**Soft prosthetic hand with powered forearm**

**Who needs it**
- Research groups that study how people command an artificial hand. They want one that feels soft, moves quietly and can be repaired on the bench.
- We are a small workshop and build each arm to order, about 10 a year.

**What it must do**
- Right hand with five digits. Each digit curls by at least 170° in total.
- Thumb, index and middle finger answer separate commands. Ring and little finger may move together.
- Hold a filled half-litre bottle, 0.5 kg, also with the hand turned over.
- Close within 2 s from cold and open within 6 s.
- Inaudible across a desk while closing or holding. Some noise is acceptable while opening.
- Let go when the power is cut.

**Size and mass**
- Elbow end to middle fingertip: 550 mm at most.
- Forearm section: 85 x 65 mm at most.
- Mass: 750 g at most, without the power supply.

**Surroundings**
- Indoors, 15 to 30 °C.
- The hand is wiped with a damp cloth, so its skin has no openings.

**What it works with**
- The laboratory's bench supply: 19 V, up to 380 W.
- Commands by Bluetooth from a phone or an EEG headset.
- The arm is held by its forearm. A wearer's socket is not part of this order.

**Cost**
- Parts, materials and bought-in work: 1,500 euros an arm at most.
- No tooling that ten arms a year can't pay back.

**Service**
- The customer can open the forearm and adjust or renew its drive parts with hand tools.

# The design

**1. What the bottle asks of a tendon**

The bottle weighs 4.9 N. With the hand turned over, I let the thumb carry half, at the middle of its middle phalanx. That is 34.5 mm from the thumb's root, where the tendon's arm is 5.3 mm: 2.45 x 34.5 / 5.3 = 16 N. Bending flesh and hinges round the bottle adds an estimated 14 N, so the thumb needs 30 N. The middle finger, with a quarter of the load at 44 mm and an arm of 3.7 mm, needs 15 N plus about 16 N, so 31 N. An empty full curl takes about 25 N.

**2. A pull without gear noise**

Four gearmotors would need far less power, but they whine while closing and would take a large share of the cost limit. I choose shape memory alloy wire, which shortens when current heats it.

- Each digit gets two strands of 0.51 mm wire: 2 x 0.204 mm² x 150 MPa = 61 N.
- Wire of 0.38 mm would give 34 N. Behind the spools of section 4 that leaves the thumb (34 x 0.97 - 4) x 33 / 37 = 26 N, too little for the bottle.
- Thumb, index and middle finger have their own loops. Ring and little finger share one, laid double.

**3. Half a metre of wire in a short forearm**

The wire works at 4% contraction. The thumb's full curl draws in 18.3 mm, and I allow 2.6 mm for give in plate, spools, tendon and hinges. A straight wire would be 20.9 / 0.04 = 523 mm long. With a 197 mm hand that makes 720 mm, against 550 allowed.

So each strand makes three passes round two spool stations 133 mm apart. It is 549 mm long and gives 21.9 mm, of which 19.3 mm reaches the hand.

**4. Spools that turn with the wire**

On fixed spools the wire slides through two half turns. With a dry friction of 0.3 that leaves 61 x e^(-0.3 x 6.28) = 9 N. The spools therefore turn, on ball bearings:

- On plain bushes each half turn would pass on 0.83 of the pull. After the turn toward the wrist (0.97) and 4 N of drag, 61 x 0.83² x 0.97 - 4 = 37 N would remain. The thumb's bore bends by 60°, which would leave it about 33 N: enough for the bottle, but not for the double load of section 11.
- Ball bearings lose almost nothing. They leave 61 x 0.97 - 4 = 55 N, and the thumb 55 x 33 / 37 = 49 N.
- Each spool has two bearings, 5 x 10 x 4 mm. A 0.2 mm shim on each inner ring keeps the outer rings of neighbours apart. With the double loop blocked, a bearing carries 8 x 30.64 / 2 = 123 N, of the about 170 N that it may bear at rest.
- The loops move separately, so each station has four polycarbonate spools on one fixed 5 mm axle.
- With all loops blocked, an axle carries 10 wires x 2 passes x 30.64 N = 613 N. Its worst moment is 5.4 N m, or 440 MPa, so it is a hardened shaft.
- A slack strand must not change grooves. Caps above and bars below clear the spools by 0.3 mm, less than the wire's thickness.

**5. Hinges that also open the hand**

Pins would need return springs and would put hard points under the skin. A TPU dumbbell, keyed into two printed bones, is both hinge and spring.

- The tendon's bore lies 3.4 mm to the palm side of the hinges. At 5 mm a finger would draw in 22.3 mm, more than the wire gives; at 3.4 mm it takes 15.6 mm.
- The thumb's root keeps 5 mm, because there the tendon bends the whole ball of the thumb.
- One tendon bends three joints. The flesh is stiffest at the root, so the root web is 1.2 mm thick and the outer two are 2.1 mm (1.8 in the little finger).

**6. Flesh without a seam**

A pulled-on glove would slip and fold at the joints, and its open edge would let water in. I cast Shore 00-35 silicone round the whole skeleton in one pour. It also shuts the hinges into their pockets and insulates the tendons, which share the loops' voltage.

**7. A warm plate that must stay straight**

Between the spools the plate bears all three passes: 10 x 3 x 30.64 = 919 N when blocked. The wires run at 90 °C, and I expect air of about 46 °C. PLA is too near its softening point there, so plate and shells are PA12.

- Two rails, 7 mm wide, take the load. A chord bridges their notches between the spools.
- The shells are 1.2 mm covers outside the wires' load path.
- A 60 mm fan under the plate blows through the loops and out of four vents. It runs while the hand opens.
- Open vents 6.5 mm wide, open notches of 8.4 mm and a common fan guard with gaps of 5 mm would let thin tools reach hot, live wire. So each vent is a row of 2 mm slots, a 2 mm wall shuts every notch that holds no spool or cap, and the fan's guard has gaps of 2 mm. A 2.5 mm tool can't enter by any of these. The main switch isn't drawn, and its notch in the bottom shell is 8 mm wide, so the switch's body must fill that to gaps of 2 mm. The slots add up to 4 x 31 x 20 = 2480 mm², more than the fan's own ring of 1890 mm².
- The wrist piece closes this warm space and is ABS. The palm lies beyond it and can be PLA.

**8. Twenty amperes without a harness**

A single loop has 2 x 0.549 m x 4.3 ohm/m = 4.7 ohm, so 4 A needs 19 V. Five pairs of wires take 20 A, or 380 W. Heating and transforming 1.45 g of wire takes about 86 J. At 75 W that is 1.1 s, and I estimate 1.7 s with losses.

The board hangs under the wire clamps, and eight brass posts join them, so no loop needs a cable. Only the fan and the wrist thermistor have leads; the thermistor's lie in hooks along the plate. A comparator limits each loop's heat without the firmware, and a 60 °C thermostat backs it up. A Bluetooth module lies at the board's edge, with no copper under its antenna.

**9. How each piece is made at ten a year**

- **Bones, palm:** filament-printed PLA. The 15 phalanges have 14 shapes, which rules out moulds at this cost.
- **Wrist piece:** filament-printed ABS.
- **Plate, shells, spool caps, fan guard:** sintered PA12. Closed spaces need openings for the powder.
- **Hinges:** moulded TPU. Four simple profiles serve 150 joints a year.
- **Spools and their ends:** turned polycarbonate; the ends are then milled square.
- **Flesh:** silicone, cast in a mould that parts along the hand's widest line.
- **Controller board:** FR4, etched and soldered.
- **Bought:** alloy wire, jacketed steel rope, crimps, axles, ball bearings, fan, Bluetooth module, capacitor, connectors and screws.

**10. Order of assembly, and the way back in**

1. Slide the hinges and bones of each digit together sideways.
2. Drop the wrist nuts into the palm, slide the digits into its heads, thread the tendons from the fingertips, wax the openings and pour the flesh.
3. Press the shell nuts into the plate and set the fan inserts with heat. Screw plate, wrist piece and hand together from the elbow end, while nothing hangs under the plate.
4. Fit board, posts, fan and thermistor.
5. Seat both spool axles, wind the loops, crimp them to the tendons, draw them taut and clamp them.
6. Fit the bottom shell, caps and top shell. Cycle the hand, reopen it and retension.

Four screws free either shell. Taking off the hand means cutting the crimps between tendons and loops, and removing fan and board first. A new tendon means slitting a fingertip and sealing it again.

**11. Check against the brief**

- **Separate commands:** met, with four loops.
- **Curl of 170°:** to be tested. The joints are laid out for 75 + 60 + 59 = 194°, and the thumb has 1 mm of stroke to spare. With wire that gives only 3% in lasting use, the thumb would stop short of 170°. I therefore order wire that keeps (18.3 x 170 / 194 + 2.6) / 549 = 3.4%. That has no reserve, so the 2.6 mm of give must be measured first.
- **Bottle:** to be tested. By calculation there are 49 N for the thumb's 30, and 55 N for the finger's 31. A gripper should bear twice its load, for the thumb 2 x 16 + 14 = 46 N and for the finger 2 x 15 + 16 = 46 N. The thumb's 3 N to spare rest on the estimated 14 N, so the test needs a load of 1 kg.
- **Closing in 2 s:** 1.7 s estimated, 1.75 s under the power limit below, to be tested.
- **Opening in 6 s:** to be tested. The return force fades as a digit straightens, so the last part relies on trained wire. The slots, the notch walls and the fine guard of section 7 hold back some air, so opening must be timed with them.
- **Noise:** no motor or gear runs while closing; to be tested.
- **Letting go without power:** the loops cool and release, but the fan is off too, so it is slower. To be tested.
- **Size:** met. The length is 276 + 23 + 197 = 496 mm, of 550 allowed, and the forearm's section 76 x 59 mm, of 85 x 65.
- **Mass:** the pieces add up to about 698 g. That is under 750 g and leaves 52 g for solder and the board's small parts, which aren't drawn; to be weighed.
- **Closed skin:** met by the single pour, except at the wrist, where the joint is to be tested. A flush edge would let a dripping cloth wet the joint between hand and wrist piece. So the mould leaves the flesh 0.4 mm proud of the palm's base, and the wrist screws squeeze it flush, as the model shows it. If the printed faces are uneven by 0.2 mm, 0.4 - 0.2 = 0.2 mm of squeeze is left.
- **Surroundings:** warm-room running at 30 °C is to be tested, and so is closing from cold at 15 °C.
- **Supply and commands:** to be tested. At 19 V the loops alone would take the full 380 W while all digits close, which leaves no reserve for the board. The controller therefore chops them to 370 W, one loop after the other and at 20 kHz, which nobody hears. A capacitor on the board smooths the pauses. Closing then takes 1.7 x 380 / 370 = 1.75 s. Board and fan add 0.35 A x 3.3 V + 0.13 A x 19 V = 3.6 W, so the arm takes about 374 W. Commands come in by the board's Bluetooth module, which must be tried with both phone and headset.
- **Service:** met for adjusting the loops, by the clamps under the shells: a screwdriver opens the top shell, and a 5.5 mm socket key turns the clamps' screws. Renewing a loop means cutting its crimp, which shortens the tendon a little each time; to be tested.
- **Cost:** not costed. Wire drives and printed bones serve it, but a priced parts list must show the 1,500 euros before release.
- **Tooling:** not shown to pay back. The four hinge moulds and the flesh mould must be priced too. The little finger's root hinge is needed only ten times a year, so it may have to be printed.

Trade-offs I accept: holding a grip draws current, an estimated 19 to 30 W. The fingertip pinch is weak, under 2 N by estimate. 
Four more points stay open. No spring protects a wire from a hard snag, and a blocked wire that heats on can pull with more than the 150 MPa behind the sums of sections 4 and 7. Each loop needs an overload spring, and bearings, axles and plate must be worked out for the pull at which it yields. With all loops blocked, an axle presses on its plastic end with almost the 14 MPa that I allow for lasting load. Longer axles in deeper seats, or metal ends, must lower that. A needle thinner than 2 mm still passes the slots and the fan's guard. The buyer must be asked whether that is fine enough; if not, both need a mesh, and opening must be timed with it. The fan is off while the hand holds, so the air must be measured in a long grip too: at 60 °C the thermostat lets the load go. If the air comes near that, the top shell needs more slots. No arm leaves the workshop before it has passed the tests of this section.

design.py (build123d, millimetres) builds the pieces and their assembly, and ends with product, the parts list, where each made piece names the folder of its shop programs. Its other words: bodies: what moves as one, the first standing still; joins: how the copies of a body hold; joints: a tree, each at 0 in the pose drawn; flexible: thin and springy; couples: gears, screws, belts and cables; cables: drawn only; order: each copy with the way it comes from, and how far; show: about six seconds of the product at work; stands: false if it is held, hung or bolted down; mounted: what a wall, door or bench holds; flexes: a piece that bends as the hinge; slings: cloth or cord fast to two bodies; in_place: wound, tied or threaded where it sits; yearly: how many are made in a year; spec: the ratings, loads, sizes and flows of such a product; drives: what moves each axis; tools: tool points with their payload. Part 1 of 3:

FILE: design.py
"""A soft silicone hand, closed by shape memory alloy (SMA) loops in its forearm.

Arm frame: x toward the little finger, y from the cuff toward the fingertips, z out of the back of the hand.
"""

import math
from bisect import bisect
from collections import namedtuple
from functools import cache
from itertools import accumulate

from build123d import *


# ---------------------------------------------------------------- digits
# TPU dumbbell: two blocks, and a web's free length and thickness; relief: the bone ends are cut back from this far to its palm side
Hinge = namedtuple("Hinge", "width block free web relief")
LARGE_HINGE = Hinge(8, 4.6, 9.2, 1.2, 1.6)
SMALL_HINGE = Hinge(6, 3.6, 8, 1.2, 1.6)
# A digit's flesh is much stiffer at its root than further out. Thicker webs in the two outer joints make up for that, so that one tendon bends all three
LARGE_STIFF_HINGE = LARGE_HINGE._replace(web=2.1, relief=2)
SMALL_STIFF_HINGE = SMALL_HINGE._replace(web=1.8, relief=2)
LARGE, SMALL = (LARGE_HINGE, LARGE_STIFF_HINGE, LARGE_STIFF_HINGE), (SMALL_HINGE, SMALL_STIFF_HINGE, SMALL_STIFF_HINGE)
HINGE_GRIP, HINGE_LEAD = 0.2, 0.4  # a block is this much taller than its pocket, and chamfered to enter it
BONE_GAP = 2.6  # between the ends of two bones
BONE_NOSE, BONE_FLAT = 3.6, 2.6  # length of a bone's domed end, and the radius of its flat
BONE_DROP = 1.2  # a bone's axis lies this far to the palm side of the hinges
RELIEF_ANGLE = 45  # the palm side of each bone end is cut back
TENDON_BORE, TENDON_DROP = 1.5, 3.4
BORE_WALL = 0.9  # two beads between that bore and a hinge's pocket, for which the large blocks are flatter on their palm side
THUMB_DROP = 5  # at the thumb's root, where the tendon has to bend the whole ball
TENDON_D, TENDON_CORE = 0.9, 0.6  # stainless 7 x 19 rope in a slippery FEP jacket, which is stripped in the crimps
LIP_R, LIP_TURN, LIP_WIDTH = 2, 40, 1.1  # each bore ends in a round lip, over which the tendon leaves the bone
LIP_FALL, LIP_RUN = LIP_R * (1 - math.cos(math.radians(LIP_TURN))), LIP_R * math.sin(math.radians(LIP_TURN))
TIP_CRIMP_D, TIP_CRIMP_L, TIP_CRIMP_AT = 2.4, 3, 11  # fingertip ferrule, and its seat from the last hinge
RANGES = (75, 60, 59)  # from the knuckle outward

# root: the first hinge; splay: from the arm's axis; roll: about the digit; lengths: hinge to hinge to hinge to skin tip;
# head: radius of the metacarpal's head; bones: radii of the proximal and middle phalanx (near end, waist, far end)
# and the distal one's radius and reach; shaft: the metacarpal's x at the palm base and its radius; mouth: side of its pocket
Digit = namedtuple("Digit", "root splay roll lengths hinges head bones shaft mouth")
DIGITS = {
    "Thumb": Digit((-44, 40), -58, 50, (23, 23, 28), LARGE, 8.5, ((7.4, 6.4, 7), (7, 6.2, 6.2), (5.9, 19)), None, 1),
    "Index": Digit((-24, 115), -1.3, 0, (27, 26, 23), LARGE, 9.2, ((7.8, 6.3, 6.8), (6.8, 6.2, 6.5), (6.2, 17)), (-20, 7.5), -1),
    "Middle": Digit((-1, 112.5), 1.8, 0, (28.5, 31, 24.5), LARGE, 8.3, ((7.6, 6.3, 7), (7, 6.2, 6.6), (6.2, 17.5)), (-5.5, 6.3), 1),
    "Ring": Digit((20, 107), 4.7, 0, (27, 25, 22.5), LARGE, 8.6, ((7.8, 6.3, 6.8), (6.8, 6.2, 6.5), (6.2, 16.5)), (9, 7.2), 1),
    "Little": Digit((39.5, 96.5), 9.5, 0, (21.5, 19.5, 21), SMALL, 6.6, ((6.3, 5.7, 6), (6, 5.6, 5.7), (5.5, 15)), (22.5, 5.3), 1),
}
FINGERS = ("Index", "Middle", "Ring", "Little")
PHALANGES = ("proximal", "middle", "distal")
HEAD_LENGTH, NECK = 7.5, 14  # a metacarpal's head is widest, and meets its shaft, this far behind the hinge
STUB_LENGTH, STUB_R = 26, 6  # the thumb's stub, back to the index metacarpal


def drop(name, k):
    """From hinge k of a digit to the middle of the tendon's bore."""
    return THUMB_DROP if (name, k) == ("Thumb", 0) else TENDON_DROP


def lip_at(name, k):
    """From hinge k to where the lips of the bores begin."""
    return BONE_GAP / 2 + drop(name, k) + TENDON_BORE / 2 + LIP_FALL - DIGITS[name].hinges[k].relief + LIP_RUN


def take_up(name, k, angle):
    """The tendon that a hinge draws in: its web bends to an arc, and the tendon runs over the two lips and straight between them."""
    turn, bend, lip = math.radians(angle), LIP_R + TENDON_D / 2, lip_at(name, k)
    arm = drop(name, k) + (TENDON_BORE - TENDON_D) / 2  # a taut tendon lies on the palm side of its bore
    chord = 2 * ((BONE_GAP / turn - arm - bend) * math.sin(turn / 2) + (lip - BONE_GAP / 2) * math.cos(turn / 2))
    return 2 * lip - chord - bend * turn


CURLS = {name: round(sum(take_up(name, k, angle) for k, angle in enumerate(RANGES)), 1) for name in DIGITS}  # 15.6 mm of tendon curl a finger fully, 18.3 the thumb

# ---------------------------------------------------------------- flesh
MID = -1.5  # the widest line of hand and digits, where the mould parts
# Rows along each digit, from its first hinge: y, x0 to x1 across, z0 (pad) to z1 (back), fullness (2 is an ellipse)
SKIN = {
    "Thumb": [(-32, -15, 8, -12, 9, 2.2), (-21, -20, 13, -17.5, 12, 2.2), (-8, -15, 15, -17, 12, 2.2), (2, -10, 15, -14.5, 11.5, 2.2), (12, -8.2, 12, -12, 10, 2.2),
              (23, -8.8, 9, -10.5, 8.5, 2.2), (35, -8.4, 8.6, -10, 8, 2.2), (46, -6.8, 8.2, -8.8, 7, 2.2), (64, -7.8, 6.6, -8.4, 6.6, 2.3)],
    "Index": [(-18, -11, 11.6, -14.5, 12, 2.6), (-10, -11, 11.6, -14.5, 12, 2.6), (0, -10, 10.2, -12, 10.5, 2.3), (12, -8.8, 8.8, -12, 9.5, 2.2),
              (27, -7.8, 7.8, -9.6, 7.6, 2.2), (38, -8.4, 8.4, -9.5, 8, 2.2), (53, -8.3, 8.3, -8.4, 6.4, 2.3), (66, -8.3, 8.3, -8.4, 6.4, 2.3)],
    "Middle": [(-22, -9.7, 10, -14.5, 12.5, 2.6), (-10, -9.7, 10, -14.5, 12.5, 2.6), (0, -9.4, 9.4, -12, 10.5, 2.3), (13, -8.8, 8.8, -12, 9.5, 2.2),
               (28.5, -8.2, 8.2, -9.8, 7.8, 2.2), (42, -8.5, 8.5, -9.7, 8.2, 2.2), (59.5, -8.3, 8.3, -8.4, 6.5, 2.3), (73.5, -8.5, 8.5, -8.4, 6.5, 2.3)],
    "Ring": [(-23, -9.6, 10.8, -14.2, 11.8, 2.6), (-11, -9.6, 10.8, -14.2, 11.8, 2.6), (0, -10.2, 10.4, -12, 10.3, 2.3), (12, -9, 9, -12, 9.4, 2.2),
             (27, -8, 8, -9.6, 7.6, 2.2), (38, -8.4, 8.4, -9.5, 8, 2.2), (52, -8.3, 8.3, -8.4, 6.4, 2.3), (64.5, -8.5, 8.5, -8.4, 6.4, 2.3)],
    "Little": [(-19, -7.6, 10, -12.5, 9.5, 2.6), (-10, -7.6, 10, -12.5, 9.5, 2.6), (0, -8.8, 8.4, -10.2, 8.2, 2.3), (10, -7.8, 7.8, -10, 7.5, 2.2),
               (21.5, -7.6, 7.6, -8.6, 6.4, 2.2), (31, -7.4, 7.4, -8.4, 6.4, 2.2), (41, -7, 7, -7.8, 5.6, 2.3), (53, -6.7, 6.7, -7.8, 5.6, 2.3)],
}
TIP_LIFT = 3  # each fingertip turns up toward its nail
NAIL_WIDTH, NAIL_LENGTH, NAIL_BACK, NAIL_RISE, NAIL_CORNER = 0.62, 12, 2.5, 0.4, 3  # width as a share of the fingertip's
WRINKLES = {1: (3, 5, 7), 2: (3.5, 5.5)}  # across the back of each finger, this far beyond its two outer hinges
WRINKLE_D, WRINKLE_DEPTH, WRINKLE_ARCH, WRINKLE_SPAN = 1.2, 0.3, 16, 50  # a round groove on an arc that is flatter than the skin: radius, degrees
# The mould leaves the flesh 0.4 proud of the palm's base at y = 0, as a seal. It is drawn as the wrist screws squeeze it, flush with the base
# Rows along the palm: y, x0, x1, z0, z1, fullness, and how far the section has turned into the four knuckles
PALM_SKIN = [(0, -33, 33, -16.5, 16.5, 3.2, 0), (12, -39.5, 33.5, -16.8, 16.3, 3.4, 0), (24, -43, 37, -16, 14.8, 2.9, 0), (40, -44, 41, -13.5, 12, 2.5, 0),
             (55, -42, 43.5, -12.5, 10.5, 2.5, 0.2), (70, -39.5, 45.3, -12.5, 10.5, 2.7, 0.5), (84, -35, 46.3, -13.5, 11.5, 3, 0.8)]
KNUCKLE_Y, KNUCKLE_SLANT, KNUCKLE_PROUD = 95, 16, 0.15  # the line on which the fingers leave the palm
WEB_SHARE = 0.72  # thickness of the web between two fingers, as a share of theirs
WEB_REACH, WEB_HALF = 11, 7.5  # the webs run out round, this far beyond the knuckle line and to each side of the widest line
HOLLOW_AT, HOLLOW_SIZE, HOLLOW_DEPTH = (8, 55), (13, 22), 2  # the dish in the palm: half axes where a ninth of its depth is left
THUMB_BLEND = 8  # between the thumb's ball and the palm
THUMB_ROOT, LENGTH_HALF = 10, 30  # the thumb's own flesh begins this far behind its first hinge; half the box round a length
THUMB_SIDE = 16  # and reaches this far toward the index

# ---------------------------------------------------------------- palm base and wrist
Oval = namedtuple("Oval", "half top bottom sag corner")  # arched above and below, with round corners
BASE, BASE_LENGTH, BASE_EDGE = Oval(31, 14.6, -14.6, 2.6, 12.5), 18, 2.5
BASE_POCKETS = [(-10.5, 8.5, 19, 6), (10.5, 8.5, 19, 6), (0, -6.5, 18, 10)]  # lighten the base and the wrist piece
BASE_POCKET_DEPTH, RING_POCKET_DEPTH = 13, 4.5
KEY_POCKETS = [(0, -13, 17, 18)]  # in the back of the wrist's lower key, between the bosses
CUFF = Oval(33, 16.5, -16.5, 2.6, 14)
NOSE = Oval(34, 20, -20, 6, 11)
BODY = Oval(38, 30, -29, 9, 5)
RING_LENGTH, NOSE_LENGTH = 7, 16
LEAD_IN = 0.5  # chamfer at the mouths of slots, notches and sockets
KEY_STEM, KEY_BAR = 6, 6.5  # the wrist's T keys along the arm
UPPER_KEY, LOWER_KEY, UPPER_KEY_Z = (12, 44), (6, 46), 14  # widths of stem and bar
WRIST_SCREWS, WRIST_SCREW_L = [(-16, -9), (16, -9)], 40  # x, z; M4
WRIST_BOSS = 11  # round each wrist screw, solid from the ring back to the plate's lug: the shells lie outside the screws' clamp
WRIST_NUT_Y, WRIST_NUT = 8.4, (4, 7, 3.2)  # DIN 557 M4: thread, side, height
WRIST_WASHER = (4.3, 9, 0.8)  # ISO 7089 M4: bore, outside, thickness
PILOT_D, PILOT_L = 7.5, 1.5  # collars round each wrist screw centre the wrist piece on the plate, and the palm on it
EXIT_Z = 2.5  # the tendons leave the wrist at this height
EXIT_X = {"Thumb": -22.5, "Index": -14, "Middle": -2, "Ring": 12.5, "Little": 18.5}
GUIDE_D = 3  # tendon holes in the wrist piece
THUMB_BEND, SLOPE_IN = 15, 2  # radius of the bends in the thumb tendon's bore, and from a lip to where it slopes

# ---------------------------------------------------------------- forearm: stations are measured back from the plate's front edge
FRONT = -RING_LENGTH - NOSE_LENGTH
LENGTH, END_ROUND = 276, 4
WALL, PLAY, SEAT_PLAY = 1.2, 0.3, 0.4  # the shells' walls; the gap between printed pieces; what a seat is wider than its nut
CRUSH_D, CRUSH = 1.2, 0.15  # round ribs in the seats of nuts and posts, and how far each is crushed
FLOOR_TOP, FLOOR_BOTTOM, RAIL_TOP, RAIL_WIDTH, RIB_BOTTOM, RIB_WIDTH = -2, -5, 15, 7, -8.5, 1.2
WINDOW, WINDOW_WIDTH, RAIL_SKIN = (18, 240), 48, 2
CHORD_TOP = 21
BOX_WALL, BOX_MOUTH = 1.5, 5  # the rail is hollow under that chord
KEEPER_WIDTH = 2  # a bar under each spool
FIN_T, FIN_TOP, FIN_LOW, FIN_ROOT = 0.8, 21.5, 7, 2  # a fin between each two loops: its top between the spools and beyond them, its root in the front floor
TIE_AT, TIE_WIDTH, TIE_TOP = 140, 2, 0  # a bar that steadies the fins, ahead of the fan
NOTCHES, NOTCH_FIRST, NOTCH_PITCH, NOTCH = 11, 40.5, 19, 8.4
TABS = ((0, 31), (240, LENGTH))  # the top shell's corner tabs
POST_TOP, POST_LENGTH, POST_WIDTH, POST_BOTTOM = 8, 12, 5.6, -13.5  # nut posts behind the shell screws
SHELL_SCREWS, UPPER_SCREW_Z, LOWER_SCREW_Z, SHELL_SCREW_L = (12.5, 260), 3, -9.5, 8  # M3
SHELL_SCREW_HEAD, SHELL_SCREW_SLOT = (5.5, 1.65), (0.8, 0.7)  # ISO 2009 M3: diameter and height; width and depth
SHELL_PAD, SHELL_PAD_SIZE = 1.2, 9  # thickens the wall behind each countersink
SHELL_NUT_IN = 4.5  # the nuts' depth under the outside
LUG_R, LUG_THICK = 7, 4
GUSSET = 2  # on both sides of each lug
VENTS, VENT_X, VENT_WIDTH = (124, 224), (-20.5, -8.5, 8.5, 20.5), 10
VENT_SLOT, VENT_PITCH = 2, 3.2  # each vent is a row of slots across the arm, which keep out a 2.5 mm tool
M3_CLEAR, M3_SINK, M4_CLEAR = 3.4, 6.5, 4.5

SPOOL_NOTCHES = (2, 9)
USED_NOTCHES = (SPOOL_NOTCHES[0] - 1, *SPOOL_NOTCHES, SPOOL_NOTCHES[1] + 1)  # a cap stands beyond each spool
SPOOLS = tuple(NOTCH_FIRST + NOTCH_PITCH * k for k in SPOOL_NOTCHES)
# At each of these two stations every loop has a spool of its own, which turns with the wire on a fixed steel axle between two square ends
SPOOL_D, SPOOL_WIDTH, SPOOL_END, SPOOL_Z = 17.6, 13.9, 8, RAIL_TOP - NOTCH + 4
SPOOL_NECK, SPOOL_SHOULDER = 10.5, BODY.half - RAIL_WIDTH - PLAY  # the square ends are milled on this diameter, up to a shoulder inside the rail
GROOVES, GROOVE_PITCH, GROOVE_R, GROOVE_ROOT = 16, 3.6, 1, 15
SPOOL_PITCH, SPOOL_ROOM = 4 * GROOVE_PITCH, 57.8  # the room between the two ends leaves the four spools 0.6 of end play
AXLE_D, AXLE_L, AXLE_SEAT = 5, 70, 4.97  # h6; it is pressed onto the floor of this seat in each end
BEARING_D, BEARING_L, BEARING_FLANGE, BEARING_FLANGE_T = 10, 4, 11.6, 0.8  # a flanged ball bearing in each face of a spool, lightly pressed
SHIM_D, SHIM_T = 7, 0.2  # on each bearing's inner ring, so that the outer rings and rims of neighbours never touch
RECESS_D, RECESS_DEPTH = 12.1, 0.8  # the flanges lie flush in their recesses
SPOOL_HUB = SPOOL_WIDTH - 2 * RECESS_DEPTH
FIN_GAP = 1.2  # from the spools' rims to the fins, toward which the loops draw them
CAP_LENGTH, CAP_LEG, CAP_TOP, CAP_FLAT, CAP_EDGE, CAP_LEG_THICK, CAP_FOOT = 30, 12, 20.9, 24, 0.8, 1.2, 2
# Caps and keeper bars clear the spools' ridges by less than a wire, and pads in the top shell hold the caps down, so that a slack strand can't change grooves
GUARD_GAP, CAP_PAD, CAP_PLAY = 0.3, (1.4, 24), 0.1
CAP_UNDER, KEEPER_TOP = (SPOOL_Z + side * (SPOOL_D / 2 + GUARD_GAP) for side in (1, -1))
FIN_X = [k * SPOOL_PITCH for k in (-1, 0, 1)]

# A loop is two strands, which the copper sleeve at their front ends joins, so that the wire is never folded. A strand has one wire
# for each digit that it pulls: the loop of ring and little finger is laid double
LOOPS = {"Thumb": ("Thumb",), "Index": ("Index",), "Middle": ("Middle",), "Ring and little": ("Ring", "Little")}
STROKES = {loop: CURLS[names[0]] for loop, names in LOOPS.items()}
SMA_D, SMA_PITCH, SMA_STRAIN, SMA_STRESS, SMA_OHMS, SMA_AMPS = 0.51, 0.53, 0.04, 150, 4.3, 4  # the pitch of wires side by side; MPa; ohm a metre
SMA_TAIL, SMA_TAIL_R, SMA_SPARE, SMA_BIGHT = 8, 4, 17, 3  # the cold spare ends curl up this far behind their screws; the radius of a single wire's bight
CRIMP_AHEAD = 56  # from the front spool
CRIMP_L, CRIMP_HIGH, CRIMP_WALL = 6, 2.4, 0.8  # the coupling sleeve
STRAND_GAP, CRIMP_EYES = 0.9, 0.9  # between the two strands in the sleeve, and from them to the tendon
WIRE_R = (GROOVE_ROOT + SMA_D) / 2 + 0.04  # of the wire's centre line on a spool
TERMINAL_ROWS, TERMINAL_BOSS, TERMINAL_BAR = (253, 265), 9, 1  # the top of the bar that carries the bosses
TERMINAL_TOP = 2.5  # level with the spools' underside
TERMINALS = [((k - 3.5) * 2 * GROOVE_PITCH, FRONT - TERMINAL_ROWS[k % 2]) for k in range(8)]  # two to a loop, each beside its strand's line; the rear row is plus
POST_M, POST_PITCH, POST_AF, POST_L, POST_STUD, POST_DEPTH = 3, 0.5, 5.5, 10, 6, 6  # brass terminal post: a hexagon standoff
POST_PROUD = 0.3  # above its boss, so that no nylon lies in the contact's clamp
WASHER_D, WASHER_T, NUT_AF, NUT_T = 7, 0.5, 5.5, 2.4  # M3

FAN_S, FAN_T, FAN_P, FAN_HOLE, FAN_BORE, FAN_HUB, FAN_BLADES, FAN_ARMS, FAN_ARM, FAN_WIRE = 60, 15, 50, 4.3, 57, 29, 7, 3, 2.4, 1.2
FAN_Y, FAN_GAP = FRONT - 173.5, 0.5  # the fan is screwed under the plate, and the shell's seat stands this far off it
FAN_SEAT = FLOOR_BOTTOM - FAN_T - FAN_GAP
FAN_OPENING, FAN_CORNER, FAN_RIM, FAN_RIM_HIGH = 57, 3, 1.5, 2.5
FAN_SCREWS = [(u * FAN_P / 2, FAN_Y + v * FAN_P / 2) for u in (-1, 1) for v in (-1, 1)]  # M3
FAN_SCREW_L, FAN_EAR, FAN_EAR_TOP, FAN_INSERT = 20, 8, 0.5, (4, 4)  # the heat-set insert's diameter and length
GUARD_RINGS, GUARD_BAR, GUARD_HIGH = (5.1, 8.3, 11.5, 14.7, 17.9, 21.1, 24.3, 27.5), 1.2, 1.6  # guard on the intake, whose gaps keep out a 2.5 mm tool
GUARD_PAD, GUARD_EAR, GUARD_RISE = 1.5, 6.2, 1.2

BOARD, BOARD_T, BOARD_HALF, BOARD_TAIL, BOARD_STEP = (208, 271), 1.6, 34, 29.3, 248  # the controller hangs under the terminals
BOARD_Z, BOARD_HOLE = TERMINAL_TOP - POST_L, 3.2
BOARD_SCREWS = [(-30, 212), (30, 212), (-GROOVE_PITCH, TERMINAL_ROWS[0])]  # x, station
BOARD_SCREW, BOARD_CLEAR, BOARD_PILOT, BOARD_BOSS = (2.2, 6.5), 2.5, 1.75, 5.5  # tapping screw: diameter, length
INLET_AT, INLET = 228, (13, 10.2, 5.2)  # XT30 power socket on the little finger's side: length, width, height
INLET_MOUTH, INLET_WINDOW, INLET_PITCH, INLET_HOLE = 36, (11.4, 6.4), 5, 1.9
SWITCH_AT, SWITCH_NOTCH = 238, (8, 9.5)  # main switch on the thumb's side, its lever flush in a notch of the rim: width, depth
CUTOUT_AT, CUTOUT, CUTOUT_LEGS = (2 * GROOVE_PITCH, 233), (4.5, 10.2, 15.5), (0.8, 5.08, 3)  # TO-220 thermostat between two strands; legs: diameter, pitch, height
CUTOUT_HOLE = 1.1
FAN_SOCKET_AT, FAN_SOCKET = (18, 214), (5.9, 4.5, 6)  # JST PH, two poles
RADIO_AT, RADIO = (24.5, 224.5), (19, 13.2, 2.4)  # Bluetooth module, with its antenna at the board's edge and no copper under that
CAPACITOR_AT, CAPACITOR = (6, 229), (12.5, 16)  # smooths the loops' chopped current; diameter and height
FAN_LEAD_WAY = [(0, 2.2, 4.5, (0, 0, 1)), (6, 4, 13.5, (1, -0.3, 0.3))]  # beside, behind and below the fan's strut, and heading
PROBE_AT, PROBE, PROBE_COLLAR = (6, 12), (3, 15), (5, 3)  # thermistor in the air at the wrist: x and station; diameters and lengths
PROBE_BOSS, PROBE_BOSS_TOP, PROBE_WIRE = 6, 1, 0.8
PROBE_SOCKET_AT, PROBE_SOCKET = (-29.5, 217.5), (4.5, 3.5, 4.5)  # JST ZH, two poles
LEDGES, LEDGE_LENGTH, LEDGE_T, LEAD_X, LEAD_Z = (60, 125, 190), 4, 1, 32.9, -6.6  # hooks that carry the thermistor's leads along the plate's rib
LEAD_TO_RIB = [((6, 17, -12), (0, -1, 0)), ((19, 37, -9), (1, -1, 0.15))]  # x, station, z; heading
LEAD_TO_PLUG = [((31.5, 204, -13), (-0.15, -1, -1)), ((29.5, 213.5, -19), (0, -1, 0))]

UPRIGHT = Pos(0, 0, LENGTH - FRONT) * Rot(90, 0, 0)  # the arm stands on its elbow wall, the back of the hand to the front


# ================================================================ shared shapes
UP, DOWN = (Align.CENTER, Align.CENTER, Align.MIN), (Align.CENTER, Align.CENTER, Align.MAX)


def ray(name, along=0, rolled=True):
    """The frame on a digit's hinge line, so far beyond its first hinge: y along it, z out of its back."""
    d = DIGITS[name]
    return Pos(*d.root) * Rot(0, 0, -d.splay) * Pos(0, along, 0) * Rot(0, -d.roll * rolled, 0)


def station(name, k):
    """Hinge k of a digit (3: its tip), from its first hinge."""
    return sum(DIGITS[name].lengths[:k])


def across(y):
    """The plane square to the arm at y, with x and z as they are; it faces the elbow."""
    return Plane.XZ.offset(-y)


def oval(o, y, inset=0):
    with BuildSketch(across(y)) as sketch:
        half, top, bottom = o.half - inset, o.top - inset, o.bottom + inset
        sag = o.sag * half / o.half
        with BuildLine():
            ThreePointArc((half, top - sag), (0, top), (-half, top - sag))
            Line((-half, top - sag), (-half, bottom + sag))
            ThreePointArc((-half, bottom + sag), (0, bottom), (half, bottom + sag))
            Line((half, bottom + sag), (half, top - sag))
        make_face()
        fillet(sketch.vertices(), o.corner - inset)
    return sketch.sketch


def pockets(rows, y):
    """Rounded pockets across the arm at y, from rows of x, z, width and height."""
    with BuildSketch(across(y)) as sketch:
        for x, z, width, height in rows:
            with Locations((x, z)):
                RectangleRounded(width, height, 2)
    return sketch.sketch


def block(x, y, z):
    """A box between two values on each axis."""
    x, y, z = sorted(x), sorted(y), sorted(z)
    return Solid.make_box(x[1] - x[0], y[1] - y[0], z[1] - z[0], Plane((x[0], y[0], z[0])))


def rod(d, a, b):
    a, b = Vector(a), Vector(b)
    return Solid.make_cylinder(d / 2, (b - a).length, Plane(a, z_dir=b - a))


def funnel(d, at, way):
    """The lead-in at the mouth of a hole that runs from a point along way."""
    return Solid.make_cone(d / 2 + LEAD_IN, d / 2, LEAD_IN, Plane(at, z_dir=way))


def bent(points):
    """A path through (point, bend radius), straight between round bends."""
    spots, edges = [Vector(p) for p, _ in points], []
    last = spots[0]
    for before, corner, after, (_, radius) in zip(spots, spots[1:], spots[2:], points[1:]):
        back, on = (before - corner).normalized(), (after - corner).normalized()
        half = math.radians(back.get_angle(on)) / 2
        start, end = (corner + way * (radius / math.tan(half)) for way in (back, on))
        crown = corner + (back + on).normalized() * (radius / math.sin(half) - radius)
        edges += [Edge.make_line(last, start), Edge.make_three_point_arc(start, crown, end)]
        last = end
    return Wire([*edges, Edge.make_line(last, spots[-1])])


def strand(d, path):
    with BuildPart() as wire:
        with BuildSketch(Plane(path @ 0, z_dir=path % 0)):
            Circle(d / 2)
        sweep(path=path)
    return wire.part


def even(rows, count):
    """Rows at even steps, on curves that pass through the given ones and never overshoot them."""
    steps = [math.hypot(b[0] - a[0], max(abs(v - u) for u, v in zip(a[1:5], b[1:5]))) for a, b in zip(rows, rows[1:])]
    rates = [[(v - u) / h for u, v in zip(a, b)] for a, b, h in zip(rows, rows[1:], steps)]
    slopes = [rates[0], *([2 * p * q / (p + q) if p * q > 0 else 0 for p, q in zip(a, b)] for a, b in zip(rates, rates[1:])), rates[-1]]
    run, out = [0, *accumulate(steps)], []
    for i in range(count):
        s = i * run[-1] / (count - 1)
        k = min(bisect(run, s), len(steps)) - 1
        t, h = (s - run[k]) / steps[k], steps[k]
        out.append([(1 + 2 * t) * (1 - t) ** 2 * a + t * (1 - t) ** 2 * h * p + t * t * (3 - 2 * t) * b + t * t * (t - 1) * h * q
                    for a, b, p, q in zip(rows[k], rows[k + 1], slopes[k], slopes[k + 1])])
    return out


def fullness(u, n):
    """Height of a superellipse, 0 to 1, at u from -1 to 1."""
    return (1 - abs(u) ** n) ** (1 / n) if abs(u) < 1 - 1e-9 else 0


def outline(point, count):
    """A closed section from point(u, side), u from -1 to 1 across and side 1 for the back or -1 for the palm."""
    edges = []
    for side in (1, -1):
        turns = [k * math.pi / count for k in range(count + 1)]
        spots = [Vector(point(side * math.cos(t - math.sin(2 * t) / 8), side)) for t in turns]
        ways = [Vector(0, 0, side * way * abs(near.Z - end.Z)) for way, end, near in ((1, spots[0], spots[1]), (-1, spots[-1], spots[-2]))]
        edges.append(Edge.make_spline(spots, ways, parameters=list(range(count + 1)), scale=False))
    return Wire(edges)


# ================================================================ skeleton
def dumbbell(h, grip=0):
    """A hinge seen from the side or, less the grip, its two pockets."""
    back = h.block / 2
    palm = min(back, TENDON_DROP - TENDON_BORE / 2 - BORE_WALL + HINGE_GRIP / 2)
    with BuildSketch(Plane.YZ) as sketch:
        Rectangle(h.free, h.web)
        with Locations((0, (back - palm) / 2)):
            with GridLocations(h.free + h.block, 0, 2, 1):
                Rectangle(h.block, back + palm - grip)
    return sketch.sketch


@cache
def seated_hinge(h):
    """The room that a hinge takes when it is squeezed into its pockets."""
    with BuildPart() as room:
        extrude(dumbbell(h, HINGE_GRIP), amount=h.width / 2, both=True)
    return room.part


@cache
def make_hinge(h):
    with BuildPart() as hinge:
        extrude(dumbbell(h), amount=h.width / 2, both=True)
        chamfer([edge for edge in hinge.edges().filter_by(Axis.Y) if abs(edge.center().Z) > (h.web + h.block) / 4], HINGE_LEAD)
    return hinge.part


def make_large_hinge():
    return make_hinge(LARGE_HINGE)


def make_small_hinge():
    return make_hinge(SMALL_HINGE)


def make_large_stiff_hinge():
    return make_hinge(LARGE_STIFF_HINGE)


def make_small_stiff_hinge():
    return make_hinge(SMALL_STIFF_HINGE)


@cache
def joint_cut(h, mouth, reach=12):
    """What a joint takes out of a bone's end: the relief on the palm side, and the pocket, open toward x = mouth."""
    back = BONE_GAP / 2 + reach / math.tan(math.radians(RELIEF_ANGLE))
    with BuildPart() as cut:
        with BuildSketch(Plane.YZ):
            Polygon((-back, -h.relief - reach), (back, -h.relief - reach), (BONE_GAP / 2, -h.relief), (-BONE_GAP / 2, -h.relief), align=None)
        extrude(amount=reach, both=True)
        extrude(dumbbell(h, HINGE_GRIP).moved(Pos(-mouth * h.width / 2, 0, 0)), amount=h.width / 2 + reach, dir=(mouth, 0, 0))
    return cut.part


def turned_bone(points, ways):
    """A round bone along y: a spline through (radius, y) that runs the given ways, with flat ends."""
    with BuildPart() as bone:
        with BuildSketch(Plane.XY.offset(-BONE_DROP)):
            with BuildLine():
                for a, b, start, end in zip(points, points[1:], ways, ways[1:]):
                    Spline(a, b, tangents=(start, end), tangent_scalars=(1, 1))
                Polyline(points[-1], (0, points[-1][1]), (0, points[0][1]), points[0])
            make_face()
        revolve(axis=Axis((0, 0, -BONE_DROP), (0, 1, 0)))
    return bone.part.rotate(Axis((0, 0, -BONE_DROP), (0, 1, 0)), -90)


OUT, ALONG, IN = (1, 0.15), (0, 1), (-1, 0.15)


def round_phalanx(name, k):
    """The waisted body of phalanx k, with its origin on its own hinge."""
    d, end = DIGITS[name], BONE_GAP / 2
    if k < 2:
        (near, waist, far), pitch = d.bones[k], d.lengths[k]
        return turned_bone([(BONE_FLAT, end), (near, end + BONE_NOSE), (waist, pitch / 2), (far, pitch - end - BONE_NOSE), (BONE_FLAT, pitch - end)], [OUT, ALONG, ALONG, ALONG, IN])
    radius, reach = d.bones[k]
    return turned_bone([(BONE_FLAT, end), (radius, end + BONE_NOSE), (radius - 0.1, TIP_CRIMP_AT), (BONE_FLAT / 2, reach)], [OUT, ALONG, (-0.05, 1), IN])


@cache
def solid_phalanx(name, k):
    """With its reliefs and pockets, before its tendon bore."""
    d = DIGITS[name]
    with BuildPart() as bone:
        add(round_phalanx(name, k))
        add(joint_cut(d.hinges[k], 1), mode=Mode.SUBTRACT)
        if k < 2:
            add(joint_cut(d.hinges[k + 1], -1).moved(Pos(0, d.lengths[k], 0)), mode=Mode.SUBTRACT)
    return bone.part


@cache
def bore_lips(name, k, side):
    """What rounds the palm side of a bore's mouth at hinge k: side = 1 on the bone beyond it, -1 on the one before it."""
    middle, lip, turn = -drop(name, k), lip_at(name, k), math.radians(LIP_TURN)
    start, end = (side * lip, middle - TENDON_BORE / 2), (side * (lip - LIP_RUN), middle - TENDON_BORE / 2 - LIP_FALL)
    out = (end[0] - side * math.cos(turn), end[1] - math.sin(turn))
    with BuildPart() as cut:
        with BuildSketch(Plane.YZ):
            with BuildLine():
                TangentArc(start, end, tangent=(-side, 0))
                Polyline(end, out, (out[0], middle), (start[0], middle), start)
            make_face()
        extrude(amount=LIP_WIDTH / 2, both=True)
    return cut.part


def phalanx_bore(name, k):
    """Straight through, or in the thumb's first phalanx sloping from lip to lip."""
    length, near, far = DIGITS[name].lengths[k], -drop(name, k), -drop(name, k + 1)
    if near == far:
        return rod(TENDON_BORE, (0, 0, near), (0, length, far))
    return strand(TENDON_BORE, bent([((0, 0, near), 0), ((0, lip_at(name, k) + SLOPE_IN, near), THUMB_BEND),
                                     ((0, length - lip_at(name, k + 1) - SLOPE_IN, far), THUMB_BEND), ((0, length, far), 0)]))


def ferrule_seat(name, start=0):
    """In the distal phalanx, from so far beyond its shoulder out to the tip."""
    return rod(TIP_CRIMP_D + SEAT_PLAY, (0, TIP_CRIMP_AT + start, -TENDON_DROP), (0, DIGITS[name].lengths[2], -TENDON_DROP))


@cache
def make_phalanx(name, k):
    with BuildPart() as bone:
        add(solid_phalanx(name, k))
        add(phalanx_bore(name, k), mode=Mode.SUBTRACT)
        add(bore_lips(name, k, 1), mode=Mode.SUBTRACT)
        if k < 2:
            add(bore_lips(name, k + 1, -1).moved(Pos(0, DIGITS[name].lengths[k], 0)), mode=Mode.SUBTRACT)
        else:
            add(ferrule_seat(name), mode=Mode.SUBTRACT)
    return bone.part


def make_tip_crimp():
    with BuildPart() as ferrule:
        with BuildSketch(across(0)):
            Circle(TIP_CRIMP_D / 2)
            Circle(TENDON_CORE / 2, mode=Mode.SUBTRACT)
        extrude(amount=-TIP_CRIMP_L)
    return ferrule.part


def tendon_way(name):
    """(Point, bend radius) along a tendon's bore, from the cuff to the digit's first hinge."""
    on_ray = lambda y: (ray(name) * Pos(0, y, -drop(name, 0))).position
    leave = Vector(EXIT_X[name], 0, EXIT_Z)
    if name == "Thumb":
        return [(leave, 0), (on_ray(-STUB_LENGTH + 2), THUMB_BEND), (on_ray(0), 0)]
    return [(leave, 0), (on_ray(-NECK), 10 * THUMB_BEND / 3), (on_ray(0), 0)]


def round_head(name):
    """The domed head of a metacarpal, or the thumb's stub, in the frame of the digit's first hinge."""
    d = DIGITS[name]
    start = (d.shaft[1] + 0.4, -NECK) if d.shaft else (STUB_R, -STUB_LENGTH)
    return turned_bone([start, (d.head, -HEAD_LENGTH), (BONE_FLAT, -BONE_GAP / 2)], [(0.15, 1), ALONG, IN])


def metacarpal_head(name):
    with BuildPart() as head:
        add(round_head(name))
        add(joint_cut(DIGITS[name].hinges[0], DIGITS[name].mouth), mode=Mode.SUBTRACT)
    return head.part.moved(ray(name))


def metacarpal_shaft(name):
    x, radius = DIGITS[name].shaft
    return rod(2 * radius, (x, BASE_LENGTH - 3, 0), (ray(name) * Pos(0, 1 - NECK, -BONE_DROP)).position)


@cache
def solid_palm():
    """Base, metacarpals and thumb stub, before bores and nut slots."""
    with BuildPart() as palm:
        extrude(oval(BASE, 0), amount=BASE_LENGTH, dir=(0, 1, 0))
        fillet(palm.edges().group_by(Axis.Y)[-1], BASE_EDGE)
        for name in FINGERS:
            add(metacarpal_shaft(name))
        for name in DIGITS:
            add(metacarpal_head(name))
    return palm.part


@cache
def make_palm():
    _, side, height = WRIST_NUT
    with BuildPart() as palm:
        add(solid_palm())
        for name in DIGITS:
            way = tendon_way(name)
            add(strand(TENDON_BORE, bent([(way[0][0] - (way[1][0] - way[0][0]).normalized(), 0), *way[1:]])), mode=Mode.SUBTRACT)
            add(funnel(TENDON_BORE, way[0][0], (0, 1, 0)), mode=Mode.SUBTRACT)
            add(bore_lips(name, 0, -1).moved(ray(name)), mode=Mode.SUBTRACT)
        extrude(pockets(BASE_POCKETS, 0), amount=-BASE_POCKET_DEPTH, mode=Mode.SUBTRACT)
        for x, z in WRIST_SCREWS:
            with Locations(across(0)):
                with Locations((x, z)):
                    CounterBoreHole(M4_CLEAR / 2, PILOT_D / 2 + SEAT_PLAY / 2, PILOT_L + PLAY, WRIST_NUT_Y + height + 3)
            add(block((x - side / 2 - PLAY, x + side / 2 + PLAY), (WRIST_NUT_Y, WRIST_NUT_Y + height + 2 * PLAY), (BASE.bottom, z + side / 2 + PLAY)), mode=Mode.SUBTRACT)
    return palm.part


# ================================================================ flesh
# Shore 00-35 silicone, cast in one pour and without a seam round the whole skeleton, its tendons and its ferrules.
# It is drawn as 16 lengths, so that each hinge has one of its own to bend
@cache
def digit_skin(name):
    """A digit's outside, in the unrolled frame of its first hinge."""
    rows = [(*row, MID) for row in SKIN[name]]
    y, x0, x1, z0, z1, n, _ = rows[-1]
    roll, depth = math.radians(DIGITS[name].roll), station(name, 3) - y
    tip_x, tip_z = (x0 + x1) / 2 - 2 * TIP_LIFT * math.sin(roll), MID + TIP_LIFT * math.cos(roll)
    for f in (0.98, 0.92, 0.82, 0.68, 0.52, 0.34, 0.15):
        out = math.sqrt(1 - f * f)
        x, z = (x0 + x1) / 2 + (tip_x - (x0 + x1) / 2) * out**2, MID + (tip_z - MID) * out**2
        rows.append((y + depth * out, x - f * (x1 - x0) / 2, x + f * (x1 - x0) / 2, z + f * (z0 - MID), z + f * (z1 - MID), 2 + (n - 2) * f, z))

    def section(y, x0, x1, z0, z1, n, mid):
        return outline(lambda u, side: ((x0 + x1 + u * (x1 - x0)) / 2, y, mid + ((z1 if side > 0 else z0) - mid) * fullness(u, n)), 12)

    return Solid.make_loft([section(*row) for row in even(rows, 36)])


def knuckle_plane():
    slant = math.radians(KNUCKLE_SLANT)
    return Plane((0, KNUCKLE_Y, 0), z_dir=(math.sin(slant), math.cos(slant), 0))


@cache
def finger_roots():
    """Where each finger stands on the knuckle line: x0, x1, z0, z1, fullness."""
    plane, roots = knuckle_plane(), []
    for name in FINGERS:
        _, x0, x1, z0, z1, n = SKIN[name][0]
        edges = [Axis((ray(name) * Pos(x, 0, 0)).position, ray(name).y_axis.direction).intersect(plane).X for x in (x0 - KNUCKLE_PROUD, x1 + KNUCKLE_PROUD)]
        roots.append((*edges, z0 - KNUCKLE_PROUD, z1 + KNUCKLE_PROUD, n))
    return roots


@cache
def palm_skin():
    """From the oval cuff to four knuckles, with the dish in the palm and the thumb's ball."""
    roots = finger_roots()
    left, right, low, high = roots[0][0], roots[-1][1], min(r[2] for r in roots), max(r[3] for r in roots)

    def knuckles(u, side):
        x = (left + right + u * (right - left)) / 2
        shares = []
        for k, (x0, x1, z0, z1, n) in enumerate(roots):
            v, tall = (2 * x - x0 - x1) / (x1 - x0), ((z1 - MID) / (high - MID) if side > 0 else (z0 - MID) / (low - MID))
            webbed = -1.3 * (k > 0) < v < 1.3 * (k < 3)
            shares.append(tall * (fullness(v, n) ** 12 + (WEB_SHARE * webbed) ** 12) ** (1 / 12))  # the larger, with a round corner
        return max(shares)

    def section(y, x0, x1, z0, z1, n, lobed):
        blend = math.sin(lobed * math.pi / 2) ** 6

        def point(u, side):
            x = (x0 + x1 + u * (x1 - x0)) / 2
            at = y - x * lobed * math.tan(math.radians(KNUCKLE_SLANT))
            share = (1 - blend) * fullness(u, n) + blend * knuckles(u, side)
            dish = max(1 - sum(((v - c) / r) ** 2 for v, c, r in zip((x, at), HOLLOW_AT, HOLLOW_SIZE)) / 1.5, 0) ** 2
            return x, at, MID + ((z1 if side > 0 else z0) - MID) * share + HOLLOW_DEPTH * dish * (side < 0)

        return outline(point, 56)

    with BuildPart() as skin:
        add(Solid.make_loft([section(*row) for row in even([*PALM_SKIN, (KNUCKLE_Y, left, right, low, high, 3, 1)], 17)]))
        add(digit_skin("Thumb").moved(ray("Thumb", rolled=False)))
        fillet([edge for edge in skin.edges(Select.NEW) if abs((edge @ 0.5).Z - MID) > 2], THUMB_BLEND)
    return skin.part


@cache
def finger_webs():
    """An oval bar along the knuckle line, from inside the index to inside the little finger."""
    first, last = ((root[0] + root[1]) / 2 for root in (finger_roots()[0], finger_roots()[-1]))
    slant = math.radians(KNUCKLE_SLANT)
    start = Plane((first, KNUCKLE_Y - first * math.tan(slant), MID), x_dir=knuckle_plane().z_dir, z_dir=(math.cos(slant), -math.sin(slant), 0))
    with BuildPart() as webs:
        with BuildSketch(start):
            Ellipse(WEB_REACH, WEB_HALF, rotation=180)
        extrude(amount=(last - first) / math.cos(slant))
    return webs.part


def nail(name):
    """In the unrolled frame of the digit's first hinge."""
    _, x0, x1, *_ = SKIN[name][-1]
    roll = Rot(0, -DIGITS[name].roll, 0)
    with BuildPart() as plate:
        with BuildSketch(Plane(roll * Pos(0, station(name, 3) - NAIL_BACK - NAIL_LENGTH / 2, TIP_LIFT - 0.5))):
            RectangleRounded(NAIL_WIDTH * (x1 - x0), NAIL_LENGTH, NAIL_CORNER)
        extrude(amount=10)
        add(digit_skin(name).moved(Pos((roll * Pos(0, 0, NAIL_RISE)).position)), mode=Mode.INTERSECT)
    return plate.part


def wrinkles(name, k):
    """The grooves beyond hinge k of a finger, in the unrolled frame of its first hinge."""
    grooves = []
    for beyond in WRINKLES.get(k, ()) if name in FINGERS else ():
        y = station(name, k) + beyond
        crown = max(point.Z for point, _ in digit_skin(name).find_intersection_points(Axis((0, y, 0), (0, 0, 1))))
        with BuildPart() as groove:
            with BuildSketch(Plane.YZ.rotated((0, -WRINKLE_SPAN / 2, 0))):
                with Locations((0, WRINKLE_ARCH)):
                    Circle(WRINKLE_D / 2)
            revolve(axis=Axis.Y, revolution_arc=WRINKLE_SPAN)
        grooves.append(groove.part.moved(Pos(0, y, crown - WRINKLE_DEPTH + WRINKLE_D / 2 - WRINKLE_ARCH)))
    return grooves


@cache
def hand_skin():
    """The outside of the whole hand."""
    with BuildPart() as skin:
        add([digit_skin(name).moved(ray(name, rolled=False)) for name in FINGERS])
        add(finger_webs())
        split(bisect_by=knuckle_plane(), keep=Keep.TOP)
        add(palm_skin())
        add([nail(name).moved(ray(name, rolled=False)) for name in DIGITS])
        add([groove.moved(ray(name, rolled=False)) for name in FINGERS for k in WRINKLES for groove in wrinkles(name, k)], mode=Mode.SUBTRACT)
    return skin.part


@cache
def waxed_phalanx(name, k):
    """A phalanx as it lies in the mould: wax shuts its bore round the tendon. The ferrule is on its shoulder, and the flesh seals the seat behind it."""
    with BuildPart() as bone:
        add(solid_phalanx(name, k))
        if k == 2:
            add(ferrule_seat(name))
            add(ferrule_seat(name, TIP_CRIMP_L), mode=Mode.SUBTRACT)
    return bone.part


def cast_round(name, k):
    """What the flesh at hinge k is cast round: two bones, their hinge, and the tendon between them, whose jacket it does not stick to."""
    at, lip = ray(name, station(name, k)), lip_at(name, k)
    near = waxed_phalanx(name, k - 1).moved(ray(name, station(name, k - 1))) if k else solid_palm()
    beyond = [waxed_phalanx(name, k), seated_hinge(DIGITS[name].hinges[k]), rod(TENDON_D, (0, -lip, -drop(name, k)), (0, lip, -drop(name, k)))]
    return [near, *(inside.moved(at) for inside in beyond)]


def length_box(name, first, last):
    """Round the flesh that bends with a digit's hinges, from the first to the last; two lengths meet in the middle of a phalanx."""
    start, side = (-THUMB_ROOT, THUMB_SIDE) if name == "Thumb" else (-LENGTH_HALF, LENGTH_HALF)
    ends = [start, *((station(name, j) + station(name, j + 1)) / 2 for j in (0, 1)), station(name, 3) + LENGTH_HALF]
    return block((-LENGTH_HALF, side), (ends[first], ends[last + 1]), (-LENGTH_HALF, LENGTH_HALF)).moved(ray(name, rolled=False))


@cache
def flesh_outside(name, k):
    """The length round hinge k, still solid."""
    with BuildPart() as length:
        add(palm_skin() if name == "Thumb" else digit_skin(name).moved(ray(name, rolled=False)))
        add(length_box(name, k, k), mode=Mode.INTERSECT)
        if k == 0 and name in FINGERS:
            split(bisect_by=knuckle_plane(), keep=Keep.TOP)
        if k == 2:
            add(nail(name).moved(ray(name, rolled=False)))
        for groove in wrinkles(name, k):
            add(groove.moved(ray(name, rolled=False)), mode=Mode.SUBTRACT)
    return length.part


@cache
def palm_flesh_outside():
    with BuildPart() as palm:
        add(finger_webs())
        add([digit_skin(name).moved(ray(name, rolled=False)) for name in FINGERS], mode=Mode.SUBTRACT)
        split(bisect_by=knuckle_plane(), keep=Keep.TOP)
        add(palm_skin())
        add(length_box("Thumb", 0, 2), mode=Mode.SUBTRACT)
    return palm.part


@cache
def make_flesh(name, k):
    """In the unrolled frame of hinge k."""
    home = ray(name, station(name, k), rolled=False).inverse()
    with BuildPart() as flesh:
        add(flesh_outside(name, k).moved(home))
        for inside in cast_round(name, k):
            add(inside.moved(home), mode=Mode.SUBTRACT)
    return flesh.part


@cache
def make_palm_flesh():
    with BuildPart() as flesh:
        add(palm_flesh_outside())
        add(solid_palm(), mode=Mode.SUBTRACT)
    return flesh.part


# ================================================================ wrist and forearm
WIDE = (-50, 50)
SIDES = (-1, 1)
NOSE_Y = -RING_LENGTH


@cache
def trunk(inset=0):
    """The straight part of the forearm, with its rounded elbow end."""
    with BuildPart() as body:
        extrude(oval(BODY, FRONT, inset), amount=LENGTH - inset, dir=(0, -1, 0))
        fillet(body.edges().group_by(Axis.Y)[0], END_ROUND - inset)
    return body.part


@cache
def nose(inset=0):
    """The taper from the forearm down to the wrist."""
    with BuildPart() as taper:
        loft([oval(NOSE, NOSE_Y, inset).face(), oval(BODY, FRONT, inset).face()], ruled=True)
    return taper.part


def t_section(widths, z, play=0):
    stem, bar = (w / 2 + play for w in widths)
    neck, end = NOSE_Y - KEY_STEM + play, NOSE_Y - KEY_STEM - KEY_BAR - play
    with BuildSketch(Plane.XY.offset(z)) as section:
        Polygon((-stem, NOSE_Y), (-stem, neck), (-bar, neck), (-bar, end), (bar, end), (bar, neck), (stem, neck), (stem, NOSE_Y), align=None)
    return section.sketch.face()

def t_key(widths, z, way):
    """A T key of the wrist piece, from z upward (1) or downward (-1) to the outside of the nose."""
    with BuildPart() as key:
        extrude(t_section(widths, z), amount=BODY.top, dir=(0, 0, way))
        add(nose(), mode=Mode.INTERSECT)
        chamfer(max(key.edges().group_by(Axis.Y)[0], key=lambda edge: way * edge.center().Z), 2 * LEAD_IN)  # the sharp edge under the slope
    return key.part


def t_slot(widths, z, way):
    """The slot for a T key, with its mouth at z."""
    with BuildPart() as slot:
        loft([t_section(widths, z, PLAY + LEAD_IN), *(t_section(widths, z + way * depth, PLAY) for depth in (LEAD_IN, BODY.top))], ruled=True)
    return slot.part


def saddles(width, top, y):
    """Round under each wrist screw, and straight up from there."""
    with BuildSketch(across(y)) as sketch:
        for x, z in WRIST_SCREWS:
            with Locations((x, z)):
                Circle(width / 2)
                Rectangle(width, top - z, align=(Align.CENTER, Align.MIN))
    return sketch.sketch


def pilots(y):
    """The two collars that stand forward from the face at y."""
    with BuildPart() as collars:
        with BuildSketch(across(y)):
            with Locations(*WRIST_SCREWS):
                Circle(PILOT_D / 2)
        extrude(amount=-PILOT_L)
        chamfer(collars.edges().group_by(Axis.Y)[-1], LEAD_IN)
    return collars.part


def wrist_screw_holes():
    return [rod(M4_CLEAR, (x, PILOT_L, z), (x, FRONT - LUG_THICK, z)) for x, z in WRIST_SCREWS]


@cache
def make_wrist_piece():
    with BuildPart() as wrist:
        loft([oval(CUFF, 0).face(), oval(NOSE, NOSE_Y).face()], ruled=True)
        add([t_key(UPPER_KEY, UPPER_KEY_Z, 1), t_key(LOWER_KEY, FLOOR_TOP, -1), pilots(0)])
        extrude(saddles(WRIST_BOSS, FLOOR_TOP, NOSE_Y), amount=NOSE_LENGTH)
        extrude(pockets(BASE_POCKETS, 0), amount=RING_POCKET_DEPTH, mode=Mode.SUBTRACT)
        extrude(pockets(KEY_POCKETS, NOSE_Y - KEY_STEM - KEY_BAR), amount=-RING_POCKET_DEPTH, mode=Mode.SUBTRACT)
        add(wrist_screw_holes(), mode=Mode.SUBTRACT)
        add([rod(PILOT_D + SEAT_PLAY, (x, FRONT, z), (x, FRONT + PILOT_L + PLAY, z)) for x, z in WRIST_SCREWS], mode=Mode.SUBTRACT)
        with Locations(across(NOSE_Y)):
            with Locations(*[(x, EXIT_Z) for x in EXIT_X.values()]):
                CounterSinkHole(GUIDE_D / 2, GUIDE_D / 2 + 2 * LEAD_IN, RING_LENGTH, 90)
    return wrist.part


def shell_screws(z):
    """Frames on the heads of four shell screws, z pointing outward."""
    return [Pos(side * BODY.half, FRONT - at, z) * Rot(0, side * 90, 0) for at in SHELL_SCREWS for side in SIDES]


def shell_pads(z):
    half = SHELL_PAD_SIZE / 2
    return [block((side * (BODY.half - WALL / 2), side * (BODY.half - WALL - SHELL_PAD)), (FRONT - at - half, FRONT - at + half), (z - half, z + half))
            for at in SHELL_SCREWS for side in SIDES]


def sunk_hole(d, head, depth):
    """A countersunk hole, down from z = 0."""
    with BuildPart() as hole:
        with BuildSketch(Plane.XZ):
            Polygon((0, 5), (0, -depth), (d / 2, -depth), (d / 2, (d - head) / 2), (head / 2, 0), (head / 2, 5), align=None)
        revolve(axis=Axis.Z)
    return hole.part


def cap_places():
    """Each cap stands in the notch beyond its spool."""
    return [Pos(0, FRONT - at + way * NOTCH_PITCH, 0) * Rot(0, 0, 90 - 90 * way) for at, way in zip(SPOOLS, (1, -1))]


@cache
def make_top_shell():
    with BuildPart() as shell:
        add([trunk(), nose()])
        split(bisect_by=across(NOSE_Y - PLAY), keep=Keep.TOP)
        add(trunk(WALL), mode=Mode.SUBTRACT)
        add(nose(WALL + 0.4) & block(WIDE, (0, FRONT), (-50, UPPER_KEY_Z - PLAY)), mode=Mode.SUBTRACT)
        split(bisect_by=Plane.XY.offset(FLOOR_TOP), keep=Keep.TOP)
        add(block(WIDE, (FRONT - TABS[0][1], FRONT - TABS[1][0]), (FLOOR_TOP, RAIL_TOP)), mode=Mode.SUBTRACT)  # the rails show between the tabs
        add(t_slot(UPPER_KEY, UPPER_KEY_Z - PLAY, 1), mode=Mode.SUBTRACT)
        with BuildSketch(Plane.XY.offset(RAIL_TOP)):
            with Locations(*[(x, FRONT - sum(VENTS) / 2) for x in VENT_X]):
                with GridLocations(0, VENT_PITCH, 1, int((VENTS[1] - VENTS[0]) / VENT_PITCH)):
                    Rectangle(VENT_WIDTH, VENT_SLOT)
        extrude(amount=BODY.top, mode=Mode.SUBTRACT)
        add(shell_pads(UPPER_SCREW_Z))
        with BuildSketch(Plane.XY.offset(CAP_TOP + CAP_PLAY), mode=Mode.PRIVATE) as pads:  # over the spool caps
            with Locations(*[(x, (place * Pos(0, (SPOOL_END - CAP_LENGTH) / 2)).position.Y) for place in cap_places() for x in FIN_X[::2]]):
                Rectangle(*CAP_PAD)
        add(extrude(pads.sketch, amount=BODY.top, mode=Mode.PRIVATE) & trunk(WALL / 2))
        with Locations(*shell_screws(UPPER_SCREW_Z)):
            add(sunk_hole(M3_CLEAR, M3_SINK, WALL + SHELL_PAD + PLAY), mode=Mode.SUBTRACT)
    return shell.part


@cache
def make_bottom_shell():
    """It slides on from below, over the wrist's key and bosses, and comes off again with its own four screws."""
    pocket, slot = FAN_S + 2 * FAN_GAP, WRIST_BOSS + 2 * PLAY
    seat = pocket / 2 + FAN_RIM
    with BuildPart() as shell:
        add([trunk(), nose()])
        split(bisect_by=across(NOSE_Y - PLAY), keep=Keep.TOP)
        add(trunk(WALL), mode=Mode.SUBTRACT)
        extrude(oval(BODY, FRONT, WALL), amount=PLAY, dir=(0, 1, 0), mode=Mode.SUBTRACT)  # the nose stands clear of the plate's lugs
        split(bisect_by=Plane.XY.offset(FLOOR_TOP), keep=Keep.BOTTOM)
        add(block(WIDE, (FRONT + PLAY, FRONT - LENGTH), (FLOOR_BOTTOM, FLOOR_TOP)), mode=Mode.SUBTRACT)  # the plate lies on the rim
        add(t_slot(LOWER_KEY, FLOOR_TOP, -1), mode=Mode.SUBTRACT)
        for side in SIDES:  # the nose is cored from behind, beside the key
            core = block((side * (LOWER_KEY[1] / 2 + PLAY + LEAD_IN + WALL), side * BODY.half), (NOSE_Y - PLAY - 2 * WALL, FRONT), (BODY.bottom, FLOOR_BOTTOM))
            add(nose(WALL + 0.4) & core, mode=Mode.SUBTRACT)
        with BuildSketch(across(NOSE_Y)):
            with Locations(*[(x, FLOOR_TOP) for x, _ in WRIST_SCREWS]):
                Trapezoid(slot + 2 * LEAD_IN, LEAD_IN, 45, rotation=180, align=(Align.CENTER, Align.MIN))
        extrude(amount=NOSE_LENGTH, mode=Mode.SUBTRACT)
        extrude(saddles(slot, FLOOR_TOP, NOSE_Y), amount=NOSE_LENGTH, mode=Mode.SUBTRACT)
        add(block((-seat, seat), (FAN_Y - seat, FAN_Y + seat), (-50, FAN_SEAT + FAN_RIM_HIGH)) & trunk(WALL / 2))  # fan seat, with a rim that ducts the intake
        with BuildSketch(Plane.XY.offset(FAN_SEAT)):
            with Locations((0, FAN_Y)):
                Rectangle(pocket, pocket)
        extrude(amount=FAN_T, mode=Mode.SUBTRACT)
        with BuildSketch(Plane.XY.offset(FAN_SEAT + FAN_RIM_HIGH)):
            with Locations((0, FAN_Y)):
                Rectangle(pocket + 2 * LEAD_IN, pocket + 2 * LEAD_IN)
        extrude(amount=-LEAD_IN, taper=45, mode=Mode.SUBTRACT)
        with BuildSketch(Plane.XY.offset(FAN_SEAT)):
            with Locations((0, FAN_Y)):
                RectangleRounded(FAN_OPENING, FAN_OPENING, FAN_CORNER)
        extrude(amount=-FAN_T, mode=Mode.SUBTRACT)
        add(shell_pads(LOWER_SCREW_Z))
        with Locations(*shell_screws(LOWER_SCREW_Z)):
            add(sunk_hole(M3_CLEAR, M3_SINK, WALL + SHELL_PAD + PLAY), mode=Mode.SUBTRACT)
        for side, at, z, size in ((1, INLET_AT, BOARD_Z - BOARD_T - INLET[2] / 2, INLET_WINDOW),
                                  (-1, SWITCH_AT, FLOOR_BOTTOM, (SWITCH_NOTCH[0], 2 * SWITCH_NOTCH[1]))):
            with BuildSketch(Plane.YZ.offset(side * BODY.half)):
                with Locations((FRONT - at, z)):
                    RectangleRounded(*size, 1)
            extrude(amount=2 * WALL, both=True, mode=Mode.SUBTRACT)
    return shell.part


def crush_rib(x, y, mouth, end):
    """An upright rib from under a seat's mouth to its end, with a pointed lead-in."""
    way = math.copysign(1, mouth - end)
    shoulder = mouth - way * (LEAD_IN + CRUSH_D)
    return [rod(CRUSH_D, (x, y, end), (x, y, shoulder)), Solid.make_cone(CRUSH_D / 2, CRUSH, CRUSH_D, Plane((x, y, shoulder), z_dir=(0, 0, way)))]


def nut_slot(z, mouth):
    """For a shell nut at height z on the +x side at station 0, with a lead-in at the height of its mouth.
    Two ribs pinch the nut's flats, and two press it onto the wall that it bears on."""
    way, thick, wide = math.copysign(1, mouth - z), NUT_T + SEAT_PLAY, NUT_AF + SEAT_PLAY
    middle, floor = BODY.half - SHELL_NUT_IN - thick / 2, z - way * NUT_AF / math.sqrt(3)
    with BuildPart() as slot:
        for at, lead in ((mouth, LEAD_IN), (mouth - way * LEAD_IN, 0), (floor, 0)):
            with BuildSketch(Plane.XY.offset(at)):
                with Locations((middle, 0)):
                    Rectangle(thick + 2 * lead, wide + 2 * lead)
        loft(ruled=True)
        for side in SIDES:
            add(crush_rib(middle + SEAT_PLAY / 2, side * (NUT_AF / 2 - CRUSH + CRUSH_D / 2), mouth, floor), mode=Mode.SUBTRACT)
            add(crush_rib(middle + thick / 2 - NUT_T + CRUSH - CRUSH_D / 2, side * (M3_CLEAR + CRUSH_D) / 2, mouth, floor), mode=Mode.SUBTRACT)
    return slot.part


def post_socket():
    """A hexagon that keeps a terminal post from turning; three ribs take up its play, and the board is its floor."""
    top, rib = TERMINAL_TOP - POST_PROUD, POST_AF / 2 - CRUSH + CRUSH_D / 2
    with BuildPart() as socket:
        with BuildSketch(Plane.XY.offset(FLOOR_BOTTOM)):
            RegularPolygon((POST_AF + PLAY) / 2, 6, major_radius=False, rotation=30)
        extrude(amount=top - FLOOR_BOTTOM)
        with Locations((0, 0, top)):
            Cone(POST_AF / 2, POST_AF / 2 + LEAD_IN, LEAD_IN, align=DOWN)
        for place in PolarLocations(rib, 3).local_locations:
            add(crush_rib(place.position.X, place.position.Y, top, FLOOR_BOTTOM), mode=Mode.SUBTRACT)
    return socket.part
